**Background**

Small and medium welding shops want to automate seams on frames and brackets but cannot pay for a car-plant robot. A specialist maker wants a six-axis jointed welding arm for them, sold through welding dealers who install and service it. A dealer's fitter works alone with ordinary tools, so a failed motor lead must not mean stripping the arm.

**Goals**

- Carry 15 kg at the tool flange, with its centre of gravity 150 mm out and 120 mm aside, plus 10 kg of welding gear on the arm.
- Reach 1,570 mm from the first axis to the wrist centre.
- Travel, from the base up: ±185°, 170°, 280°, ±350°, ±135°, ±350°.
- Speed: 152°/s on the first three axes, then 284, 293 and 604°/s.
- Repeat a position within ±0.1 mm.
- If one of the first three axes overruns at full speed and load, stop it mechanically without anything breaking off. Inspection afterwards is acceptable.
- Let any single motor lead be changed alone.

**Constraints**

- 1,500 arms a year, at a works cost of €14,000 or less without cabinet and tool.
- 270 kg at most, with its floor fixings.
- Three-shift use among spatter, dust and splashes: IP64.
- Tool face to ISO 9409-1-50-7-M6. Tools made for the 50-4-M6 face must also fit.
- The existing cabinet supplies three-phase 400 V through six servo channels and 24 V for brakes and electronics. It expects the axis angles over RS-485.
- The maker is a foundry and machine shop. Its deburring drum takes no long parts, and some heat treatments must be bought outside.

---

**What 15 kg at full stretch asks of each axis**

I number the axes A1 to A6 from the base. The reach divides into 300 mm from A1 to A2, 650 mm to A3, and an arm 600 mm long whose axis lies 155 mm above A3: 300 + 650 + √(600² + 155²) = 1,570 mm.

The tool's centre of gravity lies √(290² + 120²) = 314 mm from A5, so it loads A5 with 15 × 9.81 × 0.314 = 46 Nm. A4 sees the same at worst. A6 sees 15 × 9.81 × 0.12 = 18 Nm.

At A2 the tool hangs 1.58 m out and gives 233 Nm. The welding gear adds about 86 Nm. With estimated masses of 41 kg for the arm, 7 kg for the wrist and 27 kg for the link arm, the total is about 750 Nm. A3 holds about 200 Nm, as the arm nearly balances itself.

**Motors sized by speed as well as torque**

A1 and A2 have the same type of motor and of cycloidal reducer, which keeps the range of bought parts small. The motor gives 10.5 Nm, and 10.5 × 118 × 0.8 = 990 Nm. At 152°/s it turns at 152 / 6 × 118 = 2,989 rpm of its 3,000, so a higher ratio is ruled out. A3 has a smaller pair, limited by its reducer to 410 Nm.

A counterbalance on A2 would save holding torque, but 750 Nm already fits within 990. It would only add cost.

The wrist has three equal 1.1 Nm motors and strain-wave reducers rated at 87, 52 and 21 Nm. On A4 I count on 85.

**Keeping weight off the wrist**

A parallel link would put the A3 motor at the shoulder. That saves A2 only 7.5 × 9.81 × 0.65 = 48 Nm, and a parallelogram cannot fold through 280°. So A3 has its motor at the elbow.

Three 3 kg motors at the wrist would load A3 with 9 × 9.81 × 0.6 = 53 Nm and put cables where the arm twists most. I place two behind the elbow, where they help to balance the arm, and the third beside it. The wrist then has no wiring.

**One cheek at the shoulder**

The link arm hangs on one side of the column, on the A2 reducer's own pair of angular-contact bearings. A second cheek would have to stand across the open mouth at the link arm's hub, where the cables enter it. It would also need another bearing.

The carrier is held by twelve M10 screws on a 50 mm radius. At 42 kN each and a friction of 0.15 they hold 3,780 Nm, against a peak of 2,450. Hardened washers protect the aluminium.

**More than a full turn, and still a hard stop**

A1 travels 370°, which a fixed lug between fixed buffers cannot give. A loose trailing stop therefore lies in a greased track in the base and swings 24° each way. A lug under the deck pushes it against one of two polyurethane buffers. The track is 17 mm deep and the deck passes 6 mm above the stop, so it cannot climb out.

I estimate 590 J for an A1 overrun. The 80 mm block takes that in 28 mm, and the track leaves room for 41. A2 and A3 have buffers about 1° beyond their travel.

**Three drives through one tunnel**

A 28 mm tube drives A4, an 18 mm tube inside it A5, and an 8 mm rod inside that A6. Between its end supports alone the rod would span about 585 mm and whirl at some 2,800 rpm, yet A6 needs 604 / 6 × 50 = 5,033. Two sintered bushes cut the longest span to about 350 mm and raise whirling to some 7,700 rpm.

At the fork the A5 and A6 drives must turn a corner. Bevel gears in both cheeks would need two more grease-tight rooms and careful shimming. I use toothed belts with quarter twists over idlers. They are 5 mm wide, so the shorter twist is about ten widths long. The 9 mm belts used behind the elbow would have little more than five. One bevel pair remains, inside the head, for A6.

A catalogue A6 reducer is 79 mm across. Half of that is 39.5 mm, but one cheek stands 36 mm from the middle and the nose must fold between the cheeks. So the unit is built to order in a 62 mm square body that forms the front of the nose.

**Castings for 1,500 sets**

The base is ductile iron. It does not move, and it takes the anchor bolts and buffer abutments. Column, link arm and arm are A356 aluminium, which keeps the moving mass down. All four are sand castings: their cores form the cable way and shaft tunnel, and pressure dies this large would not pay at this volume. The link arm's walls are 12 mm, and its floor ramps up to each hub to spread the load.

Fork, head, wrist covers, belt case and connection boxes are small enough for gravity dies. Only load-bearing castings go out for T6 treatment. Flat lids are laser-cut aluminium. The cable drum and the deck cover are too long for the deburring drum, so one is deburred by hand and the other on the mill. Shafts and pulleys are turned steel.

**Leads that come out one at a time**

Two 16 mm trunks run in a slack loop between base and drum. The gap is 196.5 − 165 = 31.5 mm, and the loop rolls along as A1 turns. The trunks end in a plug-in distributor under the deck cover. From there each motor has a power lead and a signal lead with plugs at both ends.

The eight leads for A3 to A6 and an earth wire run through one conduit of 36 mm bore. They fill (8 × 8² + 4²) / 36² = 41% of it, which leaves room to draw one lead past the others. A board in the lower of two rear boxes reads the six resolvers and sends the angles over RS-485.

**Building and zeroing**

The base goes down first with its reducer, buffers and trailing stop. The column follows, then the A2 drive, the link arm and the arm, which is prepared on a bench. Next come shafts, fork and belt case. The A6 rod then goes in from behind, and its coned end finds the bushes blind. The head and the wrist belts follow. Side motors slide in slots to tension the rear belts, and the idlers shift to tension the wrist belts.

A1, A2 and A3 are zeroed by a sprung pin that feels for a notch. A4 to A6 have only 4 mm slots for a setting blade. That is cheaper but slower for the fitter.

**Against the brief**

- Payload: holding torque met. A2 needs about 750 of 990 Nm, A3 200 of 410, A4 46 of 85, A5 46 of 52 and A6 18 of 21. A5 has the smallest share in hand, and its 6 Nm must also hold the head, which by estimate takes about 2. The tilting load on the reducers' bearings is to be tested.
- Reach: met, 1,570 mm.
- Travel: met. A2 turns from −55 to 115°, which is 170°, A3 from −210 to 70°, which is 280°, and the others ±185°, ±350°, ±135° and ±350°. A4 and A6 have no hard stops and rely on the controller.
- Speed: met by motor speed, with only 11 rpm spare on A1 to A3. The wrist motors need at most 5,033 of their 6,000 rpm, plus under 100 for the coupling. The wrist drives are coupled, so the controller must add turns to A5 and A6. Cycle times are to be tested.
- Repeatability: to be tested.
- Overrun: missed. By estimate, small spots of the column reach 210 to 220 MPa, above their yield of 165 and close to their strength of 230. The buffer must then be changed and the stops and column inspected. Some 10 MPa short of breaking is too little for the casting that carries the whole arm, so the column must be thickened at those spots before release. How thick, and how the metal runs out into the walls beside them, has to be worked out from the stresses of the overruns on A1, A2 and A3. The stops are then to be tested at full speed and load. The mass limit leaves 270 − 241.5 = 28.5 kg for the thickening. The model still has the column without this thickening.
- Single leads: met by layout, as every lead has a plug at both ends. Drawing a 19 mm plug through the filled conduit is to be tested.
- Mass: met, 241.5 kg with bedplates.
- IP64: to be tested.
- Three-shift use: not shown. The life of reducers, twisted belts and trunks must be calculated for a welding duty cycle, then proved by an endurance run, with spatter on the plastic conduits.
- Tool faces: met. The flange has the seven-thread face and a bolted adapter gives the four-screw one, with tool screws 5 mm longer.
- Cabinet: connections met, with one motor socket and one data socket. The board's link to the cabinet is to be tested.
- Cost: not costed. Quotes and works times must be added up against the €14,000 before release. Like drives on A1 and A2, equal wrist motors, no counterbalance and sand-cast large parts serve it. The special A6 reducer works against it and ties the maker to one supplier's tooling.

design.py (build123d, millimetres) builds the pieces and their assembly, and ends with product, the parts list, where each made piece names the folder of its shop programs. Its other words: bodies: what moves as one, the first standing still; joins: how the copies of a body hold; joints: a tree, each at 0 in the pose drawn; stops: copies that meet at the end of a range; couples: gears, screws, belts and cables; followers: pushed along until they touch; cables: drawn only; order: each copy with the way it comes from, and how far; show: about six seconds of the product at work; stands: false if it is held, hung or bolted down; mounted: what a wall, door or bench holds; pushed: stays until it is moved on; yearly: how many are made in a year; spec: the ratings, loads, sizes and flows of such a product; drives: what moves each axis; tools: tool points with their payload. Part 1 of 5:

FILE: design.py
"""Forward is -x."""

import functools
import math
from typing import NamedTuple

from build123d import *


class Bores(NamedTuple):
    """Like holes, sunk from a face that looks toward side. Spots are (y, z), (x, z) or (x, y)."""
    side: str
    face: float
    spots: list
    d: float
    depth: float
    kind: str = "drilled"  # drilled (through), tapped, tapped through, reamed, milled, or seat (bored, with a lead-in)
    fine: float = 0  # a thread's pitch, where it is finer than the usual one


class Key(NamedTuple):
    """DIN 6885 A, with the depths of its seat in the shaft and of its way in the hub."""
    width: float
    height: float
    length: float
    seat: float
    way: float


class Motor(NamedTuple):
    square: float
    length: float
    pilot: float
    spigot: float
    circle: float
    screw: float
    flange: float
    shaft: float
    shaft_length: float
    key: Key
    cap: list  # steps of the resolver cover: diameter, height


class Cyclo(NamedTuple):
    flange: float
    body: float
    length: float
    pilot: float
    hub: float
    carrier_r: float
    out_pilot: float
    out_r: float
    out_count: int
    screw: float
    dowel_r: float
    out_dowel: tuple
    out_dowel_r: float
    bearings: tuple  # from the carrier's face
    ports: tuple  # to fill and to drain: angle, and place from the carrier's face


class Buffer(NamedTuple):
    """A polyurethane block that lies lengthwise across a radius of its axis."""
    inner: float  # from the axis
    wide: float
    high: float
    long: float
    ahead: float  # from that radius to the end that the dog bears on
    skew: float  # between that radius and the dog's


class Belt(NamedTuple):
    """A toothed belt's width, and its pulleys with their grooves."""
    width: float
    teeth: int
    face: float
    pitch_line: float
    depth: float
    floor: float
    flare: float
    root_r: float
    tip_r: float
    spigot: tuple  # for a pulley's second flange: diameter, length


class Row(NamedTuple):
    """A row of sockets on the column's distributor, and their straight plugs."""
    first: float
    pitch: float
    z: float
    thread: float
    plug: float
    length: float


def polar(r, angle, centre=(0, 0)):
    return centre[0] + r * math.cos(math.radians(angle)), centre[1] + r * math.sin(math.radians(angle))


def circle_of(r, count, start=0, centre=(0, 0)):
    return [polar(r, start + 360 * k / count, centre) for k in range(count)]


def oblong(u0, u1, v0, v1, r):
    """A rounded rectangle, as the four circles that an outline is wrapped round."""
    return [(u0 + r, v0 + r, r), (u1 - r, v0 + r, r), (u1 - r, v1 - r, r), (u0 + r, v1 - r, r)]


def grown(circles, by):
    return [(u, v, r + by) for u, v, r in circles]


def mirrored(half):
    return half + [(u, -v, *r) for u, v, *r in half[::-1]]


def swung(circles, angle, centre=(0, 0), way=1):
    """An outline drawn along a radius, mirrored if way is -1, and turned to its angle."""
    return [(*polar(way * v, angle + 90, polar(u, angle, centre)), r) for u, v, r in circles[::way]]


def slot(at, d, travel):
    return [(at[0] + end, at[1], d / 2) for end in travel]


def flank(u, skew, ahead):
    """Half the width of a dog, u from its axis, that lies flat on a face which it meets at that skew."""
    return u * math.tan(math.radians(skew)) - ahead / math.cos(math.radians(skew))


def dog_outline(buffer, inner, outer, r=4):
    return mirrored([(u, flank(u, buffer.skew, buffer.ahead + r), r) for u in (outer - r, inner + r)])


def tight(d):
    """A pressed shaft: twice the tolerance of turning and boring over its hole."""
    return d + (0.04 if d < 25 else 0.05)


MIDDLE = [(0, 0)]
PITCH = {3: 0.5, 4: 0.7, 5: 0.8, 6: 1, 8: 1.25, 10: 1.5, 12: 1.75, 16: 1.5, 20: 1.5, 25: 1.5, 32: 1.5}
ENTRY_PITCH = 1.5  # of M12 cable entries (EN 60423) and screw plugs
STOCK, FINE_STOCK, DRAFT, LEAD_IN = 3, 1.5, 1.5, 0.5
EDGE_BREAK = 0.3  # cut edges that a hand meets are broken so much, on the mill or in the tumbler; they are drawn square
PILOT_PLAY, SLIP, JOURNAL, HOUSING = 0.04, 0.02, 0.01, 0.008  # the last two: how tight a ball bearing's rings sit (m5, N7)
MARK = (4, 1)  # a sight mark's diameter and depth: two stand one above the other when A1 is near enough to its zero for the probe
SETTING_SLOT = 4  # at the zero of A4, A5 or A6 a ground blade of this thickness drops into a slot on each side of the joint
CIRCLIPS = {22: (23, 1, 2.5), 37: (39, 1.5, 3.6)}  # DIN 472, by bore: groove, thickness, width

SHOULDER_X, SHOULDER_Z, LINK_LENGTH, ARM_RISE, ARM_LENGTH, FLANGE_REACH = -300, 675, 650, 155, 600, 140
LEAN, FOLD, BEND = 51.5, 64, 90  # link arm back from upright, arm down from square, head down from straight
A1_LIMIT, A2_LIMITS, A3_LIMITS, ROLL_LIMIT, A5_LIMIT = 185, (-55, 115), (-210, 70), 350, 135
A2_SPOT, A3_SPOT, A4_SPOT = (SHOULDER_X, SHOULDER_Z), (0, LINK_LENGTH), (0, ARM_RISE)

# Drives
MAIN_KEY, WRIST_KEY, SMALL_KEY = Key(8, 7, 32, 4, 3.3), Key(5, 5, 20, 3, 2.3), Key(2, 2, 10, 1.2, 1)
MAIN_MOTOR = Motor(152, 243, 130, 3.5, 165, 10, 14, 24, 50, MAIN_KEY, [(30, 4)])
ELBOW_MOTOR = Motor(116, 160, 110, 3.5, 130, 8, 12, 24, 50, MAIN_KEY, [(104, 12), (44, 19)])
WRIST_MOTOR = Motor(72, 165, 60, 2.5, 75, 5, 9, 14, 30, WRIST_KEY, [(56, 10)])
# Upright, on A1, the filler lies over the upper main bearing and the drain under the case's floor. On A2 and A3 the axis is turned until the drain is lowest
MAIN_GEAR = Cyclo(230, 196, 98, 124, 130, 50, 110, 70, 20, 10, 95, (10, 24), 84, (35, 60), ((-18, 29), (198, 84)))
ELBOW_GEAR = Cyclo(160, 140, 82, 104, 100, 42, 76, 50, 16, 8, 70, (6, 16), 61, (22, 44), ((-11, 68), (169, 68)))  # its ports lie outside the arm's rim, between the case's screws
MAIN_RATIO, A4_RATIO, A5_RATIO, A6_RATIO, OIL_PLUG = 118, 100, 100, 50, 10
GEAR_WALL, WELL_DEPTH, CARRIER_SCREWS, INPUT_HOLE, SPIGOT = 47, 17, 12, 56, 5  # between motor and reducer
GEAR_DOWEL, DOWEL_ANGLE, MOTOR_CORD, MOTOR_GLAND = (10, 24), 120, 1.5, (4.2, 1.2)  # the last: the O-ring's room round a motor's pilot
# A reducer centres on its pilot, and a diamond pin clocks it: pilot and pin together bear 0.13 of error in their distance, each way
DIAMOND_LAND, DIAMOND_RELIEF = 0.2, 30  # width of the pin's two lands, in diameters, and the lean of the flats beside them
DIAMOND_PRESS = 0.02  # its shank is p6, in an H7 hole
KEY_FROM_END, PLUG_THREAD, SOCKET_HEIGHT, PLUG_BEND, PLUG_LENGTH, SOCKETS_FROM_END = 5, 20, 12, 16, 42, (72, 30)


def motor_spots(motor, centre=(0, 0)):
    return circle_of(motor.circle / 2, 4, 45, centre)


def drive_bores(motor, gear, side, face, centre, spin=90):
    """The seats of a main axis: the motor's on one side of the wall, the reducer carrier's on the other."""
    way = 1 if side[0] == "+" else -1
    back, far = ("-" if way > 0 else "+") + side[1], face - way * GEAR_WALL
    return {"motor pilot": Bores(side, face, [centre], motor.pilot, WELL_DEPTH, "milled"),
            "motor seal": Bores(side, face, [centre], motor.pilot + MOTOR_GLAND[0], MOTOR_GLAND[1], "milled"),
            "carrier dowel": Bores(back, far, [polar(gear.dowel_r, -DOWEL_ANGLE - spin, centre)], GEAR_DOWEL[0], GEAR_DOWEL[1] / 2, "reamed"),
            "carrier pilot": Bores(back, far, [centre], gear.pilot, SPIGOT, "seat"),
            "input passage": Bores(back, far + way * SPIGOT, [centre], INPUT_HOLE, GEAR_WALL - WELL_DEPTH - SPIGOT + 1, "milled"),
            "carrier screws": Bores(back, far + way * SPIGOT, circle_of(gear.carrier_r, CARRIER_SCREWS, 0, centre), gear.screw + 1, GEAR_WALL - WELL_DEPTH - SPIGOT)}


def case_dowel(gear):
    """Midway between two of the case's screws."""
    return polar(gear.out_dowel_r, 180 / gear.out_count)


def case_dowel_seat(gear, side, face, centre=(0, 0), spin=0):
    return Bores(side, face, [polar(gear.out_dowel_r, -180 / gear.out_count - spin, centre)], gear.out_dowel[0], gear.out_dowel[1] / 2, "reamed")


# End stops. Stretched out with its load, at full speed, the arm brings 590 J about A1, 390 J and 90 J of fall about A2, and 90 J about A3.
# Buffers of 95 Shore A (shear modulus 14 MPa at least) take that in 28, 20 and 13 mm, 37% of their length at most; the hardest (20 MPa) push back with 56, 64 and 17 kN
A1_BUFFER, A2_BUFFER, A3_BUFFER = Buffer(99, 35, 65, 80, 26, 18), Buffer(108, 50, 48, 55, 27.5, 24), Buffer(121, 30, 30, 40, 20, 14.5)
A2_DOG_ANGLE = 82  # the dog lies a little behind the link arm's middle
OVERRUN, BUFFER_GRIP, BUFFER_TAP = 1, 12, Bores("+Z", 1, MIDDLE, 8, 15, "tapped")  # the first: degrees from a limit to its buffer
A1_STOP_R, A2_STOP_R, A3_STOP_R, A1_MARK_ANGLE, A3_MARK = 128, 137, 136, -98, 15
A1_GAUGE = polar(A1_STOP_R, -24)  # beside the distributor
LUG_X, LUG_THICK, LUG_HEIGHT, LUG_SKEW, LUG_GRIP, LUG_SCREWS, LUG_DOWEL = 158.5, 25, 60, 18, 40, (-20, 20), (16, 32)
TRACK_WIDTH, TRACK_DEPTH, TRAIL_PLAY, TRAIL_HALF, TRAIL_REACH, TRAIL_HEIGHT = 30, 17, 0.3, 16, 166, 83
TRAIL_FOOT, TRAIL_STROKE, TRAIL_TRAVEL = 13, 20, A1_LIMIT - 180 + LUG_SKEW + OVERRUN  # degrees to each side; the track lets a buffer be squeezed by 41 mm

# Zeroing of A1, A2 and A3: the pin of a cartridge feels for the notch in a stud
CARTRIDGE_THREAD, CARTRIDGE_SHANK, CARTRIDGE_COLLAR, CARTRIDGE_NOSE, GAUGE_PIN = 12, 30, (20, 5), (16, 15), 4
GAUGE_REACH, GAUGE_GAP, GAUGE_TRAVEL, STUD_SHANK, STUD_HEAD, STUD_LAND, NOTCH = 35, 1, 3, (10, 10), (22, 3.5), 9, (6.5, 140)  # the last: diameter, angle
GAUGE_SPAN, GAUGE_PLATE, GAUGE_PLATE_FIXING = GAUGE_REACH + GAUGE_GAP + STUD_HEAD[1], oblong(-30, 30, -14, 14, 5), [(-23, 0), (23, 0)]


def stud_seat(side, face, spot):
    return Bores(side, face, [spot], STUD_SHANK[0], STUD_SHANK[1] + 1, "reamed")


# Base frame, drum and connection boxes
BEDPLATE, BEDPLATE_THICK = (70, 170), 25
BEDPLATE_BORES = {"anchor thread": Bores("+Z", 0, MIDDLE, 20, BEDPLATE_THICK, "tapped through"), "pedestal screws": Bores("+Z", 0, [(12, -64), (12, 64)], 17.5, BEDPLATE_THICK)}
FOOT_D, FOOT_H, ANCHOR_R, LUG_R, LUG_H = 420, 32, 234, 34, 26
BASE_D, BASE_WALL, BASE_PLATE = 330, 9, 23
A1_MOTOR_Z = 422
A1_CARRIER_Z = A1_MOTOR_Z - GEAR_WALL
BASE_TOP = A1_CARRIER_Z - MAIN_GEAR.length
SPINE_FRONT, SPINE_X, SPINE_HALF, SPINE_TOP = 172, 240, 100, 346
DRUM_R, DRUM_SHEET, DRUM_Z, DRUM_BEND, STRAP_Z, STRAP_WIDTH, STRAP_SCREW_X, STRAP_END = 198, 1.5, (34, 349), 2, (125, 300), 22, 205, 217
BOX_DEPTH, BOX_HALF, BOX_HEIGHT, BOX_WALL, BOX_FLOOR, LID_SHEET, BOX_Z = 76, 106, 146, 6, 8, 3, (125, 273)
BOX_OUTLINE = oblong(-BOX_HALF, BOX_HALF, -BOX_HEIGHT / 2, BOX_HEIGHT / 2, 12)
BOX_SIDE, BOX_PLUGS_Z, BOARD_Z, BOARD_SIZE, BOARD_THICK = 103, 44, 19, (150, 96), 1.6
BOX_FIXING = [(u, v) for u in (-84, 84) for v in (-30, 30)]
LID_FIXING = [(u, v) for u in (-95, 95) for v in (-62, 62)]
BOARD_FIXING = [(u, v) for middle, v in ((-16, -42), (0, 42)) for u in (-68, middle, 68)]
DATA_WINDOW, MOTOR_WINDOW, EARTH_SPOT = (20, -34), (-35, 0), (40, 42)
SPINE_WINDOWS = [(u, z + v) for z, (u, v) in zip(BOX_Z, (DATA_WINDOW, MOTOR_WINDOW))]
# All plugs face the lid. The data trunk comes up through a notch in the board's edge, and its cores loop over to their plug
TRUNK_PLUG, BOARD_PLUGS, BOARD_NOTCH, SPACER_STUD = (-35, 0), [(68, -26), (68, 0), (68, 26)], 24, 6
FOAM, FOAM_SET = 3, 2  # the lids' gaskets, free and fitted
ANCHOR_ANGLES, LUG_POCKET = (60, 180, 300), [(226, 34, 5), (201, 58, 5), (205, 29, 5)]  # a pocket lies on each side of the anchor's boss
ANCHORS = [polar(ANCHOR_R, angle) for angle in ANCHOR_ANGLES]
LOOP_R, LOOP_START, LOOP_END, LOW_EYE, HIGH_EYE = 181, 40, 35, 24, 92  # the trunks' loop behind the drum and the stems of its clamps
CROWN, POST_TOP = BASE_TOP + STOCK, SPINE_TOP - 2  # the base's top as cast, and that of the post for A1's notch stud
A1_BUFFER_ANGLES = {way: 180 + way * (TRAIL_TRAVEL + A1_BUFFER.skew) for way in (-1, 1)}
A1_ABUTMENT = [*[(u, A1_BUFFER.long - A1_BUFFER.ahead + 2.5, 3) for u in (94, 130)], (106, 91, 3), (74, 79, 3)]
TRUNK_D, GROMMET_LIP = 16, (57, 2.5)
BASE_BORES = {
    "anchor seats": Bores("+Z", FOOT_H, ANCHORS, 46, FOOT_H - LUG_H, "milled"),
    "anchor holes": Bores("-Z", 0, ANCHORS, 22, FOOT_H),
    "fixture holes": Bores("-Z", 0, circle_of(182, 8, 22.5), 6.5, FOOT_H),  # they hold it on the mill and drain the drum
    "locating holes": Bores("-Z", 0, circle_of(185, 2, 90), 16, 16, "reamed"),
    "reducer face": Bores("+Z", CROWN, MIDDLE, MAIN_GEAR.body + 2, STOCK, "milled"),
    "reducer pilot": Bores("+Z", BASE_TOP, MIDDLE, MAIN_GEAR.out_pilot, SPIGOT + 1, "seat"),
    "reducer screws": Bores("+Z", BASE_TOP, circle_of(MAIN_GEAR.out_r, MAIN_GEAR.out_count), 11, BASE_PLATE),
    "reducer dowel": case_dowel_seat(MAIN_GEAR, "+Z", BASE_TOP, spin=90),
    "clamp studs": Bores("-Z", 0, [polar(LOOP_R, way * LOOP_START) for way in (-1, 1)], 6, FOOT_H, "tapped through"),
    "notch stud": stud_seat("+Z", POST_TOP, A1_GAUGE),
    "box screws": Bores("+X", SPINE_X, [(u, z + v) for z in BOX_Z for u, v in BOX_FIXING], 6, 14, "tapped"),
    "cable windows": Bores("+X", SPINE_X, SPINE_WINDOWS, 50, 24, "milled"),
    "grommet seats": Bores("+X", SPINE_X, SPINE_WINDOWS, GROMMET_LIP[0] + 3, 0.8 * GROMMET_LIP[1], "milled"),
    "earth thread": Bores("+X", SPINE_X + 5, [(60, FOOT_H / 2)], 8, 18, "tapped"),
    "near strap screws": Bores("-Y", -SPINE_HALF, [(STRAP_SCREW_X, z) for z in STRAP_Z], 6, 10, "tapped"),
    "far strap screws": Bores("+Y", SPINE_HALF, [(STRAP_SCREW_X, z) for z in STRAP_Z], 6, 10, "tapped")}
BOX_BORES = {
    "screw seats": Bores("+Z", BOX_FLOOR + 2, BOX_FIXING, 14, 2, "milled"),
    "fixing holes": Bores("-Z", 0, BOX_FIXING, 6.6, BOX_FLOOR + 1),
    "lid screws": Bores("+Z", BOX_DEPTH, LID_FIXING, 4, 11, "tapped")}
HAN_FIXING = [(u, v) for u in (-41.5, 41.5) for v in (-16, 16)]  # Han 10 B bulkhead housing: screws 83 x 32, cut-out 65 x 35
HAN_WINDOW = oblong(-32.5, 32.5, BOX_PLUGS_Z - 17.5, BOX_PLUGS_Z + 17.5, 3.2)
MOTOR_BOX_BORES = {
    "cable window": Bores("-Z", 0, [MOTOR_WINDOW], 50, BOX_FLOOR + 2, "milled"),
    "socket screws": Bores("+X", BOX_SIDE, [(u, BOX_PLUGS_Z + v) for u, v in HAN_FIXING], 4, 10, "tapped through"),
    "earth thread": Bores("-Z", 0, [EARTH_SPOT], 5, BOX_FLOOR + 1, "tapped through"),
    "earth seat": Bores("+Z", BOX_FLOOR + 2, [EARTH_SPOT], 14, 2, "milled"),
    "spare entries": Bores("-X", -BOX_SIDE, [(19 * k - 47.5, BOX_PLUGS_Z) for k in range(6)], 12, 10, "tapped through", ENTRY_PITCH)}
DATA_BOX_BORES = {
    "cable window": Bores("-Z", 0, [DATA_WINDOW], 50, BOX_FLOOR + 2, "milled"),
    "sockets": Bores("+X", BOX_SIDE, [(u, BOX_PLUGS_Z) for u in (-38, 0, 38)], PLUG_THREAD, 10, "tapped through"),
    "board posts": Bores("-Z", 0, BOARD_FIXING, 3, BOX_FLOOR + 1, "tapped through")}

# Rotating column and its hood
DECK_R, DECK_REAR_R, DECK_UNDER, DECK_ROOF, DECK_TOP, DECK_LIP, HOOD_SEAM = 220, 212, 352, 372, 385, 397, -14
RING_R, RING_Y, RING_WALL, WEB_Y, A2_MOTOR_Y = 174, (-57, 52), 10, (-24, -10), -55
COLUMN_PARTING = sum(WEB_Y) / 2
A2_CARRIER_Y = A2_MOTOR_Y + GEAR_WALL
RING_OUTLINE = [(*A2_SPOT, RING_R), (-184, 392, 16), (-98, 392, 16), (-98, 560, 16)]
TOWER_HALF, TOWER_REAR, TOWER_WALL, TOWER_TOP, SHELF_Z, SHELF_HALF = 94, 88, 12, (588, 535), (512, 528), 122
EAR_ANGLES, EAR_R = (113, 202), 186
RIM_FOOT, RIB, FLARE_Y, FLARE_TOP = [(-335, 490.5, 4.5), (-184, 392, 15.5)], [(-264, 579, 6), (-112, 384, 6)], (-84, 80), 470
RIB_END = (264, 15)  # beside the reducer: the circle that it ends on, and the radius at its foot
HAUNCH_HALF, HAUNCH_Z, HAUNCH_TOE, HAUNCH_BACK, HAUNCH_R = 91, (530, 680), -150, TOWER_WALL - TOWER_HALF - 0.5, 40  # between rim and tower
HAUNCH_SIDE = [(HAUNCH_BACK, HAUNCH_Z[0]), (HAUNCH_BACK, 592, 10), (-121, HAUNCH_Z[1]), (-128, HAUNCH_Z[1]), (-113, 622, 10), (HAUNCH_TOE, 612), (HAUNCH_TOE, 597), (-110, 580, 30), (-92, HAUNCH_Z[0])]  # x, z, radius
HAUNCH_PLAN = [(HAUNCH_BACK + 1, -TOWER_HALF - 4), (HAUNCH_BACK + 1, TOWER_HALF + 4), (-122, RING_Y[1] + 4, HAUNCH_R), (HAUNCH_TOE, RING_Y[1] - 3), (HAUNCH_TOE, COLUMN_PARTING)]  # x, y, radius
CARTRIDGE_PAD_Y, A1_GAUGE_Z = -28, POST_TOP + GAUGE_SPAN
A2_BUFFER_ANGLES = {way: A2_DOG_ANGLE + limit + way * (OVERRUN + A2_BUFFER.skew) for limit, way in zip(A2_LIMITS, (-1, 1))}
A2_ABUTMENT_THICK, A2_PLINTH = {-1: 60, 1: 36}, 36
A2_GAUGE = polar(A2_STOP_R, 90, A2_SPOT)
HOOD_FIXING = [(u, way * v) for u, v in ((12, 186), (84, 168)) for way in (-1, 1)]
HARNESS_X, A1_MARK = 186, polar(DECK_R, A1_MARK_ANGLE)
HARNESS_HOLE, GAUGE_PLATE_SEAT = oblong(HARNESS_X - 11, HARNESS_X + 11, -21, 21, 10), swung(grown(GAUGE_PLATE, 4), 0, A2_GAUGE)
DISTRIBUTOR_X, DISTRIBUTOR_HALF, DISTRIBUTOR_FOOT, SOCKET_STUB = (101, 198), 24, 6, 8
POWER_ROW, SIGNAL_ROW = Row(114, 24, 11, 15, 19, 42), Row(110, 17.5, 29, 12, 15, 40)  # M15 and M12 (IEC 61076-2-101)
COLUMN_BORES = {
    "A1 carrier recess": Bores("-Z", DECK_UNDER, MIDDLE, MAIN_GEAR.flange + 4, A1_CARRIER_Z - DECK_UNDER, "milled"),
    **{"A1 " + name: bores for name, bores in drive_bores(MAIN_MOTOR, MAIN_GEAR, "+Z", A1_MOTOR_Z, (0, 0)).items()},
    "A1 motor screws": Bores("-Z", A1_CARRIER_Z, motor_spots(MAIN_MOTOR), MAIN_MOTOR.screw, GEAR_WALL, "tapped through"),
    "A2 carrier face": Bores("+Y", A2_CARRIER_Y + STOCK, [A2_SPOT], MAIN_GEAR.flange + 8, STOCK, "milled"),
    **{"A2 " + name: bores for name, bores in drive_bores(MAIN_MOTOR, MAIN_GEAR, "-Y", A2_MOTOR_Y, A2_SPOT).items()},
    "A2 motor face": Bores("-Y", A2_MOTOR_Y - STOCK, [A2_SPOT], 212, STOCK, "milled"),
    "A2 motor screws": Bores("-Y", A2_MOTOR_Y, motor_spots(MAIN_MOTOR, A2_SPOT), MAIN_MOTOR.screw, 20, "tapped"),
    "extra stop holes": Bores("-Y", WEB_Y[0], [polar(A2_STOP_R, 90 + 22.5 * k, A2_SPOT) for k in (-2, -1, 1, 2, 3, 4, 5)], 13, WEB_Y[1] - WEB_Y[0]),
    "ear holes": Bores("-Y", COLUMN_PARTING - 11, [polar(EAR_R, a, A2_SPOT) for a in EAR_ANGLES], 6.6, 22),
    "gauge plate screws": Bores("-Y", CARTRIDGE_PAD_Y, [(A2_GAUGE[0] + u, A2_GAUGE[1]) for u, _ in GAUGE_PLATE_FIXING], 5, 9, "tapped"),
    "hole over the gauge": Bores("-Y", WEB_Y[0], [polar(157, 90, A2_SPOT)], 4.2, WEB_Y[1] - WEB_Y[0]),
    "cartridge thread": Bores("-Y", CARTRIDGE_PAD_Y, [A2_GAUGE], CARTRIDGE_THREAD, WEB_Y[1] - CARTRIDGE_PAD_Y, "tapped through"),
    "A1 cartridge face": Bores("+Z", A1_GAUGE_Z + 2, [A1_GAUGE], 32, 2, "milled"),
    "A1 cartridge thread": Bores("-Z", DECK_UNDER, [A1_GAUGE], CARTRIDGE_THREAD, A1_GAUGE_Z - DECK_UNDER, "tapped through"),
    "lug screws": Bores("-Z", DECK_UNDER, [(LUG_X, v) for v in LUG_SCREWS], 10, 23, "tapped"),
    "lug dowel": Bores("-Z", DECK_UNDER, [(LUG_X, 0)], LUG_DOWEL[0], LUG_DOWEL[1] / 2, "reamed"),
    "shelf threads": Bores("+Y", SHELF_HALF, [(u, sum(SHELF_Z) / 2) for u in (0, 28, 56, 84)], 6, 10, "tapped"),
    "A1 mark": Bores("-Y", A1_MARK[1] - 1, [(A1_MARK[0], DECK_UNDER + 7)], MARK[0], MARK[1] + 1, "milled"),
    "distributor screws": Bores("+Z", DECK_TOP, [(124, 0), (DISTRIBUTOR_X[1] + 6.5, 0)], 6, 12, "tapped"),
    "earth thread": Bores("-Z", DECK_ROOF, [(139, -70), (134, 134)], 5, DECK_TOP - DECK_ROOF, "tapped through"),
    "clamp studs": Bores("-Z", DECK_ROOF, [polar(LOOP_R, way * LOOP_END) for way in (-1, 1)], 6, DECK_TOP - DECK_ROOF, "tapped through"),
    "deck plugs": Bores("-Z", DECK_ROOF, [polar(160, angle) for angle in (122, 148)], 12, DECK_TOP - DECK_ROOF, "tapped through", ENTRY_PITCH),  # the trailing stop's track is greased through them
    "hood screws": Bores("-Z", DECK_ROOF, HOOD_FIXING, 6, DECK_TOP - DECK_ROOF, "tapped through")}
A1_MOTOR_FACE = oblong(-80, 80, -80, 80, 42)
HOOD_WALL, HOOD_FRONT, HOOD_PEAK, HOOD_SLOPE, GLAND_Y, GLAND_Z = 5, 50, 463, 19, 126, 427
HOOD_SKIRT = [(0, 0, DECK_R), (220, -70, 45), (220, 70, 45)]
HOOD_WEDGE = [(HOOD_FRONT + 10, -145, 10), (140, -125, 30), (222, -68, 35), (222, 68, 35), (140, 125, 30), (HOOD_FRONT + 10, 145, 10)]
COVER_HALF = [(232, 92, 35), (112, 161, 30), (-2, 161, 8), (-2, 98, 4), (46, 98, 8)]  # on the hood's slope
COVER_OUTLINE = mirrored(COVER_HALF)
COVER_FIXING = [(u, way * v) for u, v in ((24, 128), (196, 56)) for way in (-1, 1)]
TOOL_SOCKET_SPOT, TOWER_GAP = (92, 108), 4
TOOL_SOCKET_FEET = [(u, v) for u in (-35, 35) for v in (-20, 20)]  # Han 6 B surface housing: 70 x 40
# The thick conduit is of nominal width 36. Eight leads and an earth wire fill 41% of its bore, and one lead's plug passes beside the others
CONDUITS, CONDUIT_BORE, LEAD_D, EARTH_D = [(-11, 42.5), (22.5, 20)], 36, 8, 4  # the first: place across the link arm, diameter
LEAD_RING = circle_of(13.5, 9)  # where they lie at its ends, the earth wire first
CONDUIT_FLANGE, CONDUIT_FIXING = oblong(-26, 26, -28, 28, 6), [(u, v) for u in (-19, 19) for v in (-23, 23)]
SEAT_RUN_OUT = 3  # the conduit's seat is open toward the tower
CONDUIT_SEAT = swung([(u - (u < 0) * SEAT_RUN_OUT, v, r) for u, v, r in grown(CONDUIT_FLANGE, 1)], 0, (GLAND_Y, GLAND_Z))
HOOD_BORES = {
    "screw seats": Bores("+Z", DECK_LIP, HOOD_FIXING, 14, 4, "milled"),
    "fixing holes": Bores("+Z", DECK_LIP - 4, HOOD_FIXING, 6.6, DECK_LIP - 4 - DECK_TOP),
    "gland face": Bores("-X", HOOD_FRONT, [(-GLAND_Y, GLAND_Z)], 46, 3, "milled"),
    "gland thread": Bores("-X", HOOD_FRONT + 3, [(-GLAND_Y, GLAND_Z)], 32, 12, "tapped through"),
    "conduit hole": Bores("-X", HOOD_FRONT + 3, [(GLAND_Y, GLAND_Z)], CONDUIT_BORE + 1, 12, "milled"),
    "conduit screws": Bores("-X", HOOD_FRONT + 3, [(GLAND_Y + u, GLAND_Z + v) for u, v in CONDUIT_FIXING], 4, 11, "tapped")}

# Link arm: z runs from A2 to A3
LINK_FACE = A2_CARRIER_Y + MAIN_GEAR.length
LINK_BACK, LINK_OUT, LINK_WALL, LINK_LEAN = LINK_FACE + 2, 232, 12, 6
LINK_HUBS, LINK_FLOORS = (98, 73), (134, 116)
A3_RAMP = (480, 578)  # along the link: its floor rises to the A3 hub
LINK_WAIST = [(84, 105), (68, 260), (59, 420), (57, 530)]  # half width, place along the link
LINK_SIDE = [(150, -110, 0), (150, 5, 70), (LINK_OUT, 95, 12), (LINK_OUT, 368, 25), (208, 505, 14), (136, 575, 60), (136, 740, 0)]  # y, z, radius
A3_DOG = polar(A3_STOP_R, -90 - A3_MARK, A3_SPOT)
LINK_BOSSES, CLAMP_Z = [(-58, 258), (58, 258)], 350
A2_DOG_Y, A2_DOG_STEP, A3_DOG_Y = CARTRIDGE_PAD_Y - LID_SHEET + GAUGE_SPAN, 58, 60  # the stop dogs are cast on
A2_DOG, A2_DOG_FOOT = (swung(outline, A2_DOG_ANGLE) for outline in (grown(dog_outline(A2_BUFFER, 109, 157), 0.5), [(152, 55, 18), (124, 43, 18), (124, -20, 18), (152, -32, 18)]))
LINK_BORES = {
    "A2 pilot": Bores("-Y", LINK_FACE, MIDDLE, MAIN_GEAR.out_pilot, SPIGOT + 1, "seat"),
    "A3 pilot": Bores("-Y", LINK_FACE, [A3_SPOT], ELBOW_GEAR.out_pilot, SPIGOT + 1, "seat"),
    "A2 screws": Bores("-Y", LINK_FACE, circle_of(MAIN_GEAR.out_r, MAIN_GEAR.out_count), 11, LINK_FLOORS[0] - LINK_FACE),
    "A3 screws": Bores("-Y", LINK_FACE, circle_of(ELBOW_GEAR.out_r, ELBOW_GEAR.out_count, 0, A3_SPOT), 9, LINK_FLOORS[1] - LINK_FACE),
    "A2 dowel": case_dowel_seat(MAIN_GEAR, "-Y", LINK_FACE),
    "A3 dowel": case_dowel_seat(ELBOW_GEAR, "-Y", LINK_FACE, A3_SPOT),
    "A2 notch stud": stud_seat("-Y", A2_DOG_Y, (0, A2_STOP_R)),
    "A3 notch stud": stud_seat("-Y", A3_DOG_Y, A3_DOG),
    "hose holder threads": Bores("-Y", LINK_BACK - 6, LINK_BOSSES, 8, 12, "tapped"),
    "A2 screw floor": Bores("+Y", 200, MIDDLE, 162, 200 - LINK_FLOORS[0], "milled"),
    "A3 screw floor": Bores("+Y", 150, [A3_SPOT], 118, 150 - LINK_FLOORS[1], "milled"),
    "clamp screw seats": Bores("+Y", LINK_OUT, [(-26, CLAMP_Z), (26, CLAMP_Z)], 16, 5, "milled"),
    "clamp screws": Bores("+Y", LINK_OUT - 5, [(-26, CLAMP_Z), (26, CLAMP_Z)], 6.6, LINK_WALL - 5)}

# Arm: the origin lies on A3, x runs backward
ARM_FRONT, ARM_FLANGE, ARM_FLANGE_D, ARM_TUBE_D, ARM_REAR, ARM_WALL, ARM_PAD_Z = -350, 10, 116, 90, 45, 9, 242
ARM_ROWS = [(-292, 47, 108, 202, 2), (-258, 50, 105, 205, 2.1), (-224, 53, 100, 208, 3.2), (-190, 54, 97, 211, 4.6), (-156, 54, 96, 214, 5),
            (-105, 54, 96, 219, 5), (-54, 54, 96, 224, 5), (-3, 54, 96, 228, 5), (ARM_REAR + STOCK, 54, 96, 233, 5)]  # x, half width, bottom, top, fullness
A3_CARRIER_Y = LINK_FACE - ELBOW_GEAR.length
A3_MOTOR_Y = A3_CARRIER_Y - GEAR_WALL
ELBOW_D, ELBOW_RIM_Y, ARM_BUFFER_Y, ARM_GAUGE_Y, ARM_LEDGE, BRACKET_Z, BRACKET_X, BRACKET_HALF = 236, 48, 57, A3_DOG_Y - GAUGE_SPAN, 111, 74, -195, 36
A3_BUFFER_ANGLES = {way: -90 - A3_MARK - limit + way * (OVERRUN + A3_BUFFER.skew) for limit, way in zip(A3_LIMITS, (1, -1))}
A3_ABUTMENT = [c for way, angle in A3_BUFFER_ANGLES.items() for c in swung([(u, A3_BUFFER.long - A3_BUFFER.ahead + 2, 3) for u in (122, 147)], angle, way=way)]  # one for both buffers
A3_GAUGE_SEAT, TUBE_BEARING_X, BLOCK_SCREWS = swung(oblong(ELBOW_D / 2 + 1, 165, -36, 36, 11), -90 - A3_MARK), 36, [(35.5, -6), (-28, 7)]
ARM_BLOCK, BLOCK_SKEW = (BRACKET_X - 10, -3), 30  # the arm's distributor is turned toward the conduits' bow
A3_GAUGE = polar(A3_STOP_R, -90 - A3_MARK)
ROOT_PILOT, ROOT_SCREW_R, SHORT_SPIGOT = 80, 51, 2.5
MILLED_PLAY = 0.1
ROOT_SPIGOT, CASE_SPIGOT = ROOT_PILOT - MILLED_PLAY, WRIST_MOTOR.pilot - MILLED_PLAY
CASE_FIXING = [(35, 134), (-38, ARM_RISE), (30, 208), (-30, 208)]
ARM_BORES = {
    "carrier face": Bores("+Y", A3_CARRIER_Y + STOCK, MIDDLE, ELBOW_GEAR.flange + 6, STOCK, "milled"),
    "motor face": Bores("-Y", A3_MOTOR_Y - STOCK, MIDDLE, 180, STOCK, "milled"),
    **drive_bores(ELBOW_MOTOR, ELBOW_GEAR, "-Y", A3_MOTOR_Y, (0, 0), 180),
    "motor screws": Bores("-Y", A3_MOTOR_Y, motor_spots(ELBOW_MOTOR), ELBOW_MOTOR.screw, 16, "tapped"),
    "motor screws' core holes": Bores("-Y", A3_MOTOR_Y, motor_spots(ELBOW_MOTOR), 6.75, GEAR_WALL),
    "cartridge thread": Bores("+Y", ELBOW_RIM_Y - 2, [A3_GAUGE], CARTRIDGE_THREAD, ELBOW_RIM_Y - 2 - ARM_GAUGE_Y, "tapped through"),
    "wrist screws": Bores("-X", ARM_FRONT, circle_of(ROOT_SCREW_R, 12, 15, A4_SPOT), 5.5, ARM_FLANGE),
    "tube bearing": Bores("+X", ARM_REAR + SHORT_SPIGOT, [A4_SPOT], 37 - HOUSING, ARM_REAR + SHORT_SPIGOT - TUBE_BEARING_X, "seat"),
    "tube passage": Bores("+X", TUBE_BEARING_X, [A4_SPOT], 33, 16, "milled"),
    "case screws": Bores("+X", ARM_REAR, CASE_FIXING, 8, 17, "tapped"),
    "earth thread": Bores("-Z", BRACKET_Z, [(BRACKET_X - 16, -28)], 5, 10, "tapped"),
    "extra load threads": Bores("+Z", ARM_PAD_Z, [(-170, v) for v in (-18, 18)], 8, 14, "tapped"),
    "distributor screws": Bores("-Z", BRACKET_Z, [polar(v, -BLOCK_SKEW - 90, polar(u, -BLOCK_SKEW, ARM_BLOCK)) for u, v in BLOCK_SCREWS], 6, 14, "tapped")}

# Belt case behind the arm, shafts and pulleys
CASE_FLOOR, CASE_REAR, CASE_WALL, CASE_LID, NECK_END, SIDE_MOTOR = ARM_REAR + 10, 97, 7, 107, 156, (-112.5, ARM_RISE)
CASE_MIDDLE, CASE_WING = oblong(-55, 55, ARM_LEDGE + 1, ARM_PAD_Z, 18), oblong(-168, 0, ARM_LEDGE + 2, 2 * ARM_RISE - ARM_LEDGE - 2, 18)
CASE_LID_FIXING = [(44, 231), (-44, 231), (47, 178), (45, 124), (-62, 120), (-62, 190), (-158, 124), (-158, 186)]
INSPECTION, PLUG_FACE = (73, ARM_RISE), -166.5
WINDOW_AT, WINDOW_Z, WINDOW_COVER, WINDOW_FIXING = (77, SIDE_MOTOR[0]), 195.5, oblong(-18, 18, -36, 36, 6), [(0, -30), (0, 30)]  # to lead the belts on and try their tension
WINDOW, WINDOW_SEAT = (swung(outline, 0, WINDOW_AT) for outline in (oblong(-13, 13, -24, 24, 7), oblong(-19, 28, -37, 37, 6.5)))
CASE_DOWEL, CASE_DOWELS = (4, 12), [(47, 151), (-47, 210)]
# The side motors slide in slots to tension their belts. Their screws go into a nut plate, which a fifth screw keeps in place
TAKE_UP, NUT_PLATE, NUT_PLATE_HALF, NUT_PLATE_BORE, KEEPER = (-1.5, 4), 5, 33, 56, (46, 0)
NUT_TAPS = Bores("+Z", NUT_PLATE, [*motor_spots(WRIST_MOTOR), KEEPER], WRIST_MOTOR.screw, NUT_PLATE, "tapped through")
MOTOR_SLOTS = [slot(SIDE_MOTOR, WRIST_MOTOR.pilot + 0.1, TAKE_UP), *[slot((SIDE_MOTOR[0] + u, SIDE_MOTOR[1] + v), 5.5, TAKE_UP) for u, v in NUT_TAPS.spots]]
NUT_SEATS = [oblong(SIDE_MOTOR[0] + u0, SIDE_MOTOR[0] + u1, ARM_RISE - half, ARM_RISE + half, 7) for u0, u1, half in ((-35.5, 38, 33.6), (26, 59, 10))]
CASE_BORES = {
    "pilot": Bores("-X", ARM_REAR, [A4_SPOT], WRIST_MOTOR.pilot, CASE_FLOOR - ARM_REAR + 2, "seat"),
    "dowel holes": Bores("+X", CASE_REAR, CASE_DOWELS, CASE_DOWEL[0], CASE_DOWEL[1] / 2, "reamed"),
    "fixing holes": Bores("-X", ARM_REAR, CASE_FIXING, 9, CASE_FLOOR - ARM_REAR + 1),
    "screw seats": Bores("+X", CASE_FLOOR + 2, CASE_FIXING, 16, 2, "milled"),
    "lid screws": Bores("+X", CASE_REAR, CASE_LID_FIXING, 5, 12, "tapped"),
    "plug seat": Bores("-Y", PLUG_FACE - 1.5, [INSPECTION], 34, 1.5, "milled"),
    "inspection hole": Bores("-Y", PLUG_FACE, [INSPECTION], 25, 9, "tapped through"),
    "window screws": Bores("+Z", WINDOW_Z, [(WINDOW_AT[0], WINDOW_AT[1] + v) for _, v in WINDOW_FIXING], 4, 8, "tapped through")}
COUPLING_X, COUPLING_LENGTH, COUPLING_D, COUPLING_STEP = 114, 34, 32, 11
END_ROOM = 1  # behind the A5 tube's floating bearing, and from the A4 and A6 wave generators to their shafts' shoulders
CASE_LID_BORES = {
    "dowel holes": Bores("-X", CASE_REAR, CASE_DOWELS, CASE_DOWEL[0] + 0.05, CASE_DOWEL[1] / 2 + 1, "milled"),
    "key hole": Bores("+Y", 38, [(COUPLING_X + COUPLING_STEP / 2, ARM_RISE)], 8, 18, "tapped through"),  # over the coupling's set screw
    "rear motor pilot": Bores("+X", NECK_END, [A4_SPOT], WRIST_MOTOR.pilot, 4, "seat"),
    "coupling room": Bores("+X", NECK_END - 4, [A4_SPOT], 44, 39, "milled"),
    "rear motor screws": Bores("+X", NECK_END, motor_spots(WRIST_MOTOR, A4_SPOT), WRIST_MOTOR.screw, 13, "tapped"),
    "hub room": Bores("-X", CASE_REAR, [A4_SPOT], 44, 7, "milled"),
    "tube bearing": Bores("-X", CASE_REAR + 7, [A4_SPOT], 24 + SLIP, 5 + END_ROOM, "seat"),
    "tube passage": Bores("-X", CASE_REAR + 12 + END_ROOM, [A4_SPOT], 21, 4, "milled"),
    "fixing holes": Bores("-X", CASE_REAR, CASE_LID_FIXING, 5.5, CASE_LID - CASE_REAR + STOCK)}
ARM_BELT, WRIST_BELT = Belt(9, 32, 11, 0.57, 2.2, 2.9, 6, 1.5, 0.5, (40, 2.5)), Belt(5, 24, 6.5, 0.61, 1.2, 2.7, 25, 0.8, 0.6, (28, 2))  # HTD 5M and AT5
BELT_PITCH, BELT_BACK, PULLEY_RIM, PULLEY_LENGTH, SET_SCREW_AT, HUB_WALL = 5, 1.5, 1.5, 22, 17, 7
A4_PULLEY_X, A5_PULLEY_X, FLAT = 72, 80, 0.5  # the pulleys' toothed ends; depth of the flats for the bevel gears
A4_TUBE, A5_TUBE, ROD_D, A5_PULLEY_BORE = (28, 20, 25), (18, 9, 15), 8, 17  # outside, bore, journals
GUIDE_BUSH, GUIDE_DEPTH = (10, ROD_D + 0.03, 10), 115  # one so deep in each end of the A5 tube: the rod's longest span is 355 and whirls at 7700 rpm

# Wrist: the origin lies at the wrist centre, x runs backward
ROOT_REAR = ARM_FRONT + ARM_LENGTH
ROOT_D, ROOT_FRONT, ROOT_LIP, A4_GEAR_D, FORK_REAR, FORK_FLANGE = 122, 192, 6, 110, 190, 172
FORK_HALF, CROTCH, CROTCH_HALF, POCKET_HALF = 42, 87, 29, 32
FORK_GAP = {"A5": 45, "A6": 36}  # from the middle to the cheek that holds this axis's belt
CHEEK_FLOOR, BUSH_FACE, FORK_SIDE = 51, 54, 65
CHEEK_WALL = {axis: CHEEK_FLOOR - gap + FINE_STOCK for axis, gap in FORK_GAP.items()}  # with its stock
# A belt's shorter quarter twist is ten widths long. That stretches its outer cords by 0.21%, and tension and peak pull by 0.12%, of the 0.4% that they bear
BELT_Y = {"A5": 63, "A6": 64.5}
BELT_LENGTH, IDLER_D, IDLER_WIDTH, IDLER_SUNK = {"A5": 500, "A6": 480}, 25, 12, 12  # AT5 may run on its teeth over a plain roller of 25
COVER_END, COVER_RIM, COVER_HEIGHT, GASKET, GASKET_SET = {"A5": 148, "A6": 170}, 4, 10, 1, 0.85
COVER_PAD, STRIP_FIXING, COVER_BOSS = 15, [(0, -22), (0, 22)], (15, 24)
COVER_PIP = (4.5, 4)  # inside, under each thread of the pads: radius, height over the joint face
CHEEK_SCREW_R, CHEEK_BORE = 26, 28
HEAD_D, HEAD_Y, HEAD_STEP, BLOCK, BLOCK_X, A5_GEAR_D, A5_RING, A5_SCREW_R = 94, (-16, 34), 20, 62, (-48, -64), 90, 16, 40
A6_PLATE, A6_BODY, A6_PILOT, A6_HUB, A6_OUT, A6_SCREW_R, FLANGE_SCREW_R = 12, 24, 48, 46, 18, 34, 11
A6_GEAR_X = BLOCK_X[1] - A6_BODY  # the A6 reducer's square body is the front of the nose
BEVEL_TEETH, BEVEL_MODULE, BEVEL_FACE, BEVEL_BACK, BEVEL_BORE = 20, 1, 4.5, 22, 6
BEVEL_BEARINGS, GREASE_Y = (28, 42), 8
A6_GENERATOR_AT = 60  # from A5 to the wave generator's hub
TRUNNION_ROOM = 0.5  # beside the head's support bearing: the A5 reducer alone locates the head along its axis
GREASE_PORTS = [Bores(side, way * HEAD_D / 2, [(0, GREASE_Y)], OIL_PLUG, 11) for side, way in (("+Z", 1), ("-Z", -1))]  # M10x1: to fill the gear room with semi-fluid grease NLGI 00, and to drain it
NOSE_PAD, NOSE_SLOT = (38, 14), 2.5  # width and length of the flat on the nose, and the depth of A6's setting slot in it
HEAD_SLOT, HEAD_SLOT_DEPTH = [(0, 40), (0, HEAD_D / 2)], 6  # setting slot of A5 in the +y face
FLANGE_D, FLANGE_THICK, FLANGE_RECESS, FLANGE_CIRCLE = 63, 10, 31.5, 50  # ISO 9409-1-50-7-M6
FLANGE_LENGTH = FLANGE_REACH + A6_GEAR_X - A6_OUT
ADAPTER_D, ADAPTER_THICK, ADAPTER_RIM, TOOL_DOWEL = 78, 5, (68, 2.5), (6, 16)


def pulley_d(belt):
    return round(belt.teeth * BELT_PITCH / math.pi - 2 * belt.pitch_line, 2)


def cheek_outline(half, end, r):
    return [(0, 0, half), (end - r, r - half, r), (end - r, half - r, r)]


def cover_pads(axis):
    return 56, COVER_END[axis] - 22


def cover_spots(axis):
    return [polar(36, 135), polar(36, 225), *[(u, v) for u in (70, COVER_END[axis] - 8) for v in (-36, 36)]]


STRAND_Z, IDLER_R = (pulley_d(WRIST_BELT) + BELT_BACK) / 2, (IDLER_D + BELT_BACK) / 2 + WRIST_BELT.depth  # to the middle of the belt's back
BELT_X = {axis: round((length - WRIST_BELT.teeth * BELT_PITCH) / 2 - BELT_Y[axis] + (2 - math.pi / 2) * IDLER_R, 1) for axis, length in BELT_LENGTH.items()}
IDLER_SPOTS = [(BELT_X[axis] - IDLER_R, way * (BELT_Y[axis] - IDLER_R)) for axis, way in (("A5", -1), ("A6", 1))]
SPINDLE_SEAT = 36.5  # the idlers' spindles shift in wide holes to tension the belts
BELT_POCKET = {axis: cheek_outline(POCKET_HALF, end - 9, 7) for axis, end in COVER_END.items()}
IDLER_POCKET = oblong(91, COVER_END["A5"] - 9, -POCKET_HALF, POCKET_HALF, 7)
FORK_FIXING = [polar(ROOT_SCREW_R, a + b) for a in (90, 270) for b in (-21, -7, 7, 21)]
A4_SLOT_R, A5_SLOT_R = 55, 38
FORK_SLOTS = [((FORK_REAR - 10, 0), (FORK_REAR + 3, 0), A4_SLOT_R), ((0, FORK_GAP["A6"] - 3), (0, FORK_GAP["A6"] + 10), A5_SLOT_R)]  # setting slots in the top: from, to, floor

FORK_BORES = {
    "root pilot": Bores("+X", FORK_REAR, MIDDLE, 60, 3, "seat"),
    "tube bearing": Bores("+X", FORK_REAR - 3, MIDDLE, 24 - HOUSING, 5, "seat"),
    "tube passage": Bores("+X", FORK_REAR - 8, MIDDLE, 21, 24, "milled"),
    "root screws": Bores("+X", FORK_REAR, FORK_FIXING, 5.5, FORK_REAR - FORK_FLANGE),
    "A5 bush seat": Bores("-Y", -CHEEK_FLOOR, MIDDLE, CHEEK_BORE, CHEEK_WALL["A5"], "seat"),
    "A5 reducer screws": Bores("-Y", -CHEEK_FLOOR, [polar(CHEEK_SCREW_R, 22.5 * k) for k in range(-7, 9) if abs(k) not in (2, 3)], 4.5, CHEEK_WALL["A5"]),  # none under the belt
    "A5 cover screws": Bores("-Y", -FORK_SIDE, cover_spots("A5"), 4, 9, "tapped"),
    "trunnion seat": Bores("+Y", CHEEK_FLOOR, MIDDLE, CHEEK_BORE, CHEEK_WALL["A6"], "seat"),
    "trunnion screws": Bores("+Y", CHEEK_FLOOR, circle_of(CHEEK_SCREW_R, 4), 4, 9, "tapped"),
    "A6 cover screws": Bores("+Y", FORK_SIDE, cover_spots("A6"), 4, 9, "tapped"),
    "upper spindle seats": Bores("+Z", FORK_HALF, IDLER_SPOTS, 14.5, FORK_HALF - SPINDLE_SEAT, "milled"),
    "upper spindle screws": Bores("+Z", SPINDLE_SEAT, IDLER_SPOTS, 6, SPINDLE_SEAT - POCKET_HALF),
    "lower spindle seats": Bores("-Z", -FORK_HALF, IDLER_SPOTS, 14.5, FORK_HALF - SPINDLE_SEAT, "milled"),
    "lower spindle screws": Bores("-Z", -SPINDLE_SEAT, IDLER_SPOTS, 6, SPINDLE_SEAT - POCKET_HALF)}
HEAD_BORES = {
    "A5 pilot": Bores("-Y", HEAD_Y[0], MIDDLE, 50, 3, "seat"),
    "gear room": Bores("-Y", HEAD_Y[0] + 3, MIDDLE, 34, BEVEL_BACK - HEAD_Y[0] - 2, "milled"),
    "A5 screws": Bores("-Y", HEAD_Y[0], circle_of(A5_SCREW_R, 8, 22.5), 4, 11, "tapped"),
    "support bearing": Bores("+Y", HEAD_Y[1], MIDDLE, 37 - HOUSING, HEAD_Y[1] - BEVEL_BACK, "seat"),
    "A6 pilot": Bores("-X", BLOCK_X[1], MIDDLE, A6_PILOT, SPIGOT, "seat"),
    "bevel bearing": Bores("-X", BLOCK_X[1] + SPIGOT, MIDDLE, 22 - HOUSING, -BLOCK_X[1] - SPIGOT - BEVEL_BEARINGS[0], "seat"),
    "bevel passage": Bores("-X", -BEVEL_BEARINGS[0], MIDDLE, 18, 16),
    "A6 screws": Bores("-X", BLOCK_X[1], circle_of(A6_SCREW_R, 4, 45), 5, 11, "tapped")}
WASHERS = {4: (12, 4.3, 1.6), 5: (10, 5.3, 1), 8: (16, 8.4, 1.6), 10: (20, 10.5, 2), 20: (37, 21, 3)}  # ISO 7089, 300 HV; the first is DIN 7349
BEARINGS = {"688": (8, 16, 5), "698": (8, 19, 6), "608": (8, 22, 7), "6802": (15, 24, 5), "6805": (25, 37, 7)}  # all sealed (2RS); 6802 and 6805 have C3 clearance, for two tight rings
HEAD_SEAL, SHAFT_SEAL = (CHEEK_BORE, 37, 4), (ROD_D, 14, 4)


# ---- Features, each made in the part that is being built

WAY = {"X": Vector(1, 0, 0), "Y": Vector(0, 1, 0), "Z": Vector(0, 0, 1)}


def sign(side):
    return -1 if side[0] == "-" else 1


def point(axis, at, spot=(0, 0)):
    u, v = spot
    return Vector({"X": (at, u, v), "Y": (u, at, v), "Z": (u, v, at)}[axis[-1]])


def across(axis, at):
    """The sketch plane square to an axis."""
    return {"X": Plane.YZ.offset(at), "Y": Plane.XZ.offset(-at), "Z": Plane.XY.offset(at)}[axis[-1]]


def on(side, at, spot=(0, 0), spin=0):
    """A place on a face, with its z toward side."""
    return Plane(point(side, at, spot), x_dir=WAY["Y" if side[-1] == "X" else "X"], z_dir=WAY[side[-1]] * sign(side)).location * Rot(0, 0, spin)


def tangents(circles):
    """For each circle of an anticlockwise outline: the angles at which the outline meets and leaves it."""
    leave = [math.degrees(math.atan2(b[1] - a[1], b[0] - a[0]) - math.acos((a[2] - b[2]) / math.dist(a[:2], b[:2]))) for a, b in zip(circles, circles[1:] + circles[:1])]
    return [(meet, meet + (go - meet) % 360) for meet, go in zip(leave[-1:] + leave, leave)]


def wrapped(circles):
    """The face inside a band laid round circles (u, v, r)."""
    if len(circles) == 1:
        return Face(Wire.make_circle(circles[0][2], Plane(circles[0][:2])))
    arcs = [[polar(c[2], angle, c) for angle in (meet, (meet + go) / 2, go)] for c, (meet, go) in zip(circles, tangents(circles))]
    return Face(Wire([edge for a, b in zip(arcs, arcs[1:] + arcs[:1]) for edge in (Edge.make_three_point_arc(*a), Edge.make_line(a[2], b[0]))]))


def cornered(corners):
    """The face inside corners (u, v) or (u, v, radius)."""
    face = Face(Wire.make_polygon([c[:2] for c in corners]))
    for c in corners:
        if len(c) > 2 and c[2]:
            face = face.fillet_2d(c[2], [face.vertices().sort_by_distance((*c[:2], 0))[0]])
    return face if face.normal_at().Z > 0 else -face


def curved_slot(r, width, middle, half):
    """The face of a round-ended slot that runs half degrees to each side of the angle middle."""
    sides = [[polar(r + way * width / 2, middle + k * half) for k in (-1, 0, 1)] for way in (-1, 1)]
    ends = [[sides[0][k], polar(width / 2, middle + way * (half + 90), polar(r, middle + way * half)), sides[1][k]] for k, way in ((0, -1), (2, 1))]
    return Face(Wire([Edge.make_three_point_arc(*arc) for arc in (sides[1], ends[1], sides[0], ends[0])]))


def slab(axis, start, end, outline, draft=0, edge=0, mode=Mode.ADD):
    """An outline extruded along an axis, narrowing by draft, with its far edge rounded."""
    way = WAY[axis[-1]] * math.copysign(1, end - start)
    face = across(axis, start) * (outline if isinstance(outline, Face) else wrapped(outline))
    face = face if face.normal_at().dot(way) > 0 else -face
    solid = Solid.extrude(face, way * abs(end - start))
    if draft:
        solid = solid.draft([f for f in solid.faces() if abs(f.normal_at().dot(way)) < 0.5], Plane(point(axis, start), z_dir=way), draft)
    if edge:
        solid = solid.fillet(edge, solid.faces().sort_by(Axis((0, 0, 0), way))[-1].edges())
    add(solid, mode=mode)


def parted(axis, parting, ends, outline, edge=0, draft=DRAFT):
    """A cast shape that is drafted both ways from the parting."""
    for end in ends:
        slab(axis, parting, end, outline, draft, edge)


def block(x, y, z, mode=Mode.ADD):
    with Locations((sum(x) / 2, sum(y) / 2, sum(z) / 2)):
        Box(abs(x[1] - x[0]), abs(y[1] - y[0]), abs(z[1] - z[0]), mode=mode)


def turned(profile, place=Location(), mode=Mode.ADD):
    """A closed profile of (diameter, z) or (diameter, z, radius), revolved about the place's z."""
    face = place * (Plane.XZ * cornered([(p[0] / 2, *p[1:]) for p in profile]))
    revolve(face, Axis.Z.located(place), mode=mode)


def cast_disc(d, x0, x1, z=0):
    """A flange along x, whose faces fall away from the parting at y = 0."""
    lens = cornered([(x0, 0), (x0 + 2, -60), (x1 - 2, -60), (x1, 0), (x1 - 2, 60), (x0 + 2, 60)])
    add(Solid.extrude(Pos(0, 0, z - d) * lens, (0, 0, 2 * d)) & Solid.make_cylinder(d / 2, x1 - x0 + 2, Plane((x0 - 1, 0, z), z_dir=(1, 0, 0))))


def ring(outside, bore, z0, z1, place=Location(), mode=Mode.ADD):
    turned([(bore, z0), (outside, z0), (outside, z1), (bore, z1)], place, mode)


def stepped(start, steps, lead=LEAD_IN):
    """The line of a shaft (or, with a negative lead, a bore) from start through steps (diameter, up to), chamfered at both ends."""
    line = [p for (d, z), z0 in zip(steps, [start] + [s[1] for s in steps]) for p in ((d, z0), (d, z))]
    (d0, z0), (d1, z1) = line[0], line[-1]
    return [(d0 - 2 * lead, z0), (d0, z0 + abs(lead)), *line[1:-1], (d1, z1 - abs(lead)), (d1 - 2 * lead, z1)]


def spindle(outside, inside=None):
    turned(outside + (inside[::-1] if inside else [(0, outside[-1][1]), (0, outside[0][1])]))


def sink(*patterns):
    """Holes. A tapped one has its core drilled three pitches deeper; a seat has its lead-in."""
    for b in patterns:
        profile = [(0, 0), (b.d, 0), (b.d, -b.depth), (0, -b.depth)]
        if b.kind == "seat":
            profile[1:2] = [(b.d + 2 * LEAD_IN, 0), (b.d, -LEAD_IN)]
        if b.kind in ("tapped", "reamed"):
            pitch = b.fine or PITCH.get(b.d)
            core, more = (b.d - pitch, 3 * pitch) if b.kind == "tapped" else (b.d - 0.25, 1)
            profile[-1:] = [(core, -b.depth), (core, -b.depth - more), (0, -b.depth - more - core * 0.18)]
        hole = Solid.revolve(Plane.XZ * cornered([(d / 2, z) for d, z in profile]), 360, Axis.Z)
        with Locations(*[on(b.side, b.face, spot) for spot in b.spots]):
            add(hole, mode=Mode.SUBTRACT)


def faced(side, at, u=(-999, 999), v=(-999, 999), height=30):
    """A machined face: all that stands above it goes."""
    slab(side, at, at + sign(side) * height, cornered([(u[0], v[0]), (u[1], v[0]), (u[1], v[1]), (u[0], v[1])]), mode=Mode.SUBTRACT)


def flat(d, z0, z1):
    """The driving flat on a shaft."""
    block((d / 2 - FLAT, d), (-d, d), (z0, z1), Mode.SUBTRACT)


def flatted_bore(d, z0, z1):
    """The bore of a hub that a flatted shaft drives."""
    face = wrapped([(0, 0, d / 2)]) - cornered([(d / 2 - FLAT + 0.02, -d), (d, -d), (d, d), (d / 2 - FLAT + 0.02, d)])
    slab("Z", z0, z1, face.faces()[0], mode=Mode.SUBTRACT)


def key_outline(key, middle, run_out=(0, 0)):
    return [(0, middle + way * (key.length - key.width) / 2 + more, key.width / 2) for way, more in zip((-1, 1), run_out)]


def keyseat(key, d, middle, run_out=(0, 0)):
    slab("X", d / 2 - key.seat, d, key_outline(key, middle, run_out), mode=Mode.SUBTRACT)


def keyway(key, d, z0, z1):
    block((0, d / 2 + key.way), (-key.width / 2, key.width / 2), (z0, z1), Mode.SUBTRACT)


def keyed_bore(d, z0, z1):
    ring(d, 0, z0, z1, mode=Mode.SUBTRACT)
    keyway(SMALL_KEY, d, z0, z1)


def circlip_groove(bore, place):
    groove, thick, _ = CIRCLIPS[bore]
    ring(groove, 0, 0, thick + 0.1, place, Mode.SUBTRACT)


def setting_slot(axis, top, floor, start, end):
    slab(axis, top, floor, [(*start, SETTING_SLOT / 2), (*end, SETTING_SLOT / 2)], mode=Mode.SUBTRACT)


def buffer_seats(buffer, axis, low, angles, on_dog=False):
    """Where a pair of buffers is screwed on, to their abutments or to the dog; z runs along each."""
    at, toward = (-buffer.ahead, 1) if on_dog else (buffer.long - buffer.ahead, -1)
    return [across(axis, low + buffer.high / 2).location * Rot(0, 0, angle) * on("+Y" if way * toward > 0 else "-Y", way * at, (buffer.inner + buffer.wide / 2, 0)) for way, angle in angles.items()]


BUFFER_SEATS = {"A1": buffer_seats(A1_BUFFER, "Z", CROWN + 1, A1_BUFFER_ANGLES), "A3": buffer_seats(A3_BUFFER, "Y", ARM_BUFFER_Y, A3_BUFFER_ANGLES),
                "A2": buffer_seats(A2_BUFFER, "Y", A2_DOG_Y, {way: A2_DOG_ANGLE + way * A2_BUFFER.skew for way in (-1, 1)}, on_dog=True)}


def buffer_threads(axis):
    with Locations(*BUFFER_SEATS[axis]):
        sink(BUFFER_TAP)


# ---- Base

def make_bedplate():
    """One lies under each lug of the foot, and is screwed to the pedestal or the floor."""
    with BuildPart() as part:
        Box(*BEDPLATE, BEDPLATE_THICK, align=(Align.CENTER, Align.CENTER, Align.MAX))
        sink(*BEDPLATE_BORES.values())
    return part.part


@functools.cache
def base_outside():
    with BuildPart() as part:
        slab("Z", -STOCK, FOOT_H, [(0, 0, FOOT_D / 2)], 2, 5)
        for angle in ANCHOR_ANGLES:
            slab("Z", -STOCK, FOOT_H - 1, swung([(140, 0, 100), (ANCHOR_R, 0, LUG_R)], angle), 3, 5)
            for way in (-1, 1):
                slab("Z", FOOT_H, FOOT_H - 10, swung(LUG_POCKET, angle, way=way), 8, 2, Mode.SUBTRACT)
        slab("Z", -STOCK, SPINE_TOP, oblong(SPINE_FRONT - 3, SPINE_X + 8, -SPINE_HALF - 8, SPINE_HALF + 8, 10), 1)
        slab("Z", SPINE_TOP, FOOT_H + 6, oblong(100, SPINE_X - 12, -74, 74, 16), 1, 6, Mode.SUBTRACT)  # cable duct
        slab("Z", SPINE_TOP, FOOT_H, [(0, 0, DRUM_R + 1)], 1, mode=Mode.SUBTRACT)
        slab("Z", -STOCK, CROWN, [(0, 0, BASE_D / 2)], 1, 4)
        fillet(part.edges(Select.NEW), 4)
        for way, angle in A1_BUFFER_ANGLES.items():
            slab("Z", CROWN, CROWN + A1_BUFFER.high + 1, swung(A1_ABUTMENT, angle, way=way), 1, 1)
        slab("Z", CROWN, POST_TOP + 2, [(*A1_GAUGE, 14)], 1)
        crown = part.faces().filter_by(Plane.XY).sort_by_distance((0, 0, CROWN))[0]
        fillet([e for wire in crown.inner_wires() for e in wire.edges()], 2.5)
    return part.part


def base_room():
    with BuildPart() as part:
        parted("Z", -STOCK, (-60, BASE_TOP - BASE_PLATE), [(0, 0, BASE_D / 2 - BASE_WALL)], 20, 1.2)
    return part.part


TRACK_HALF = TRAIL_FOOT + TRAIL_TRAVEL + TRAIL_STROKE
TRACK = curved_slot(A1_STOP_R, TRACK_WIDTH, 180, TRACK_HALF)
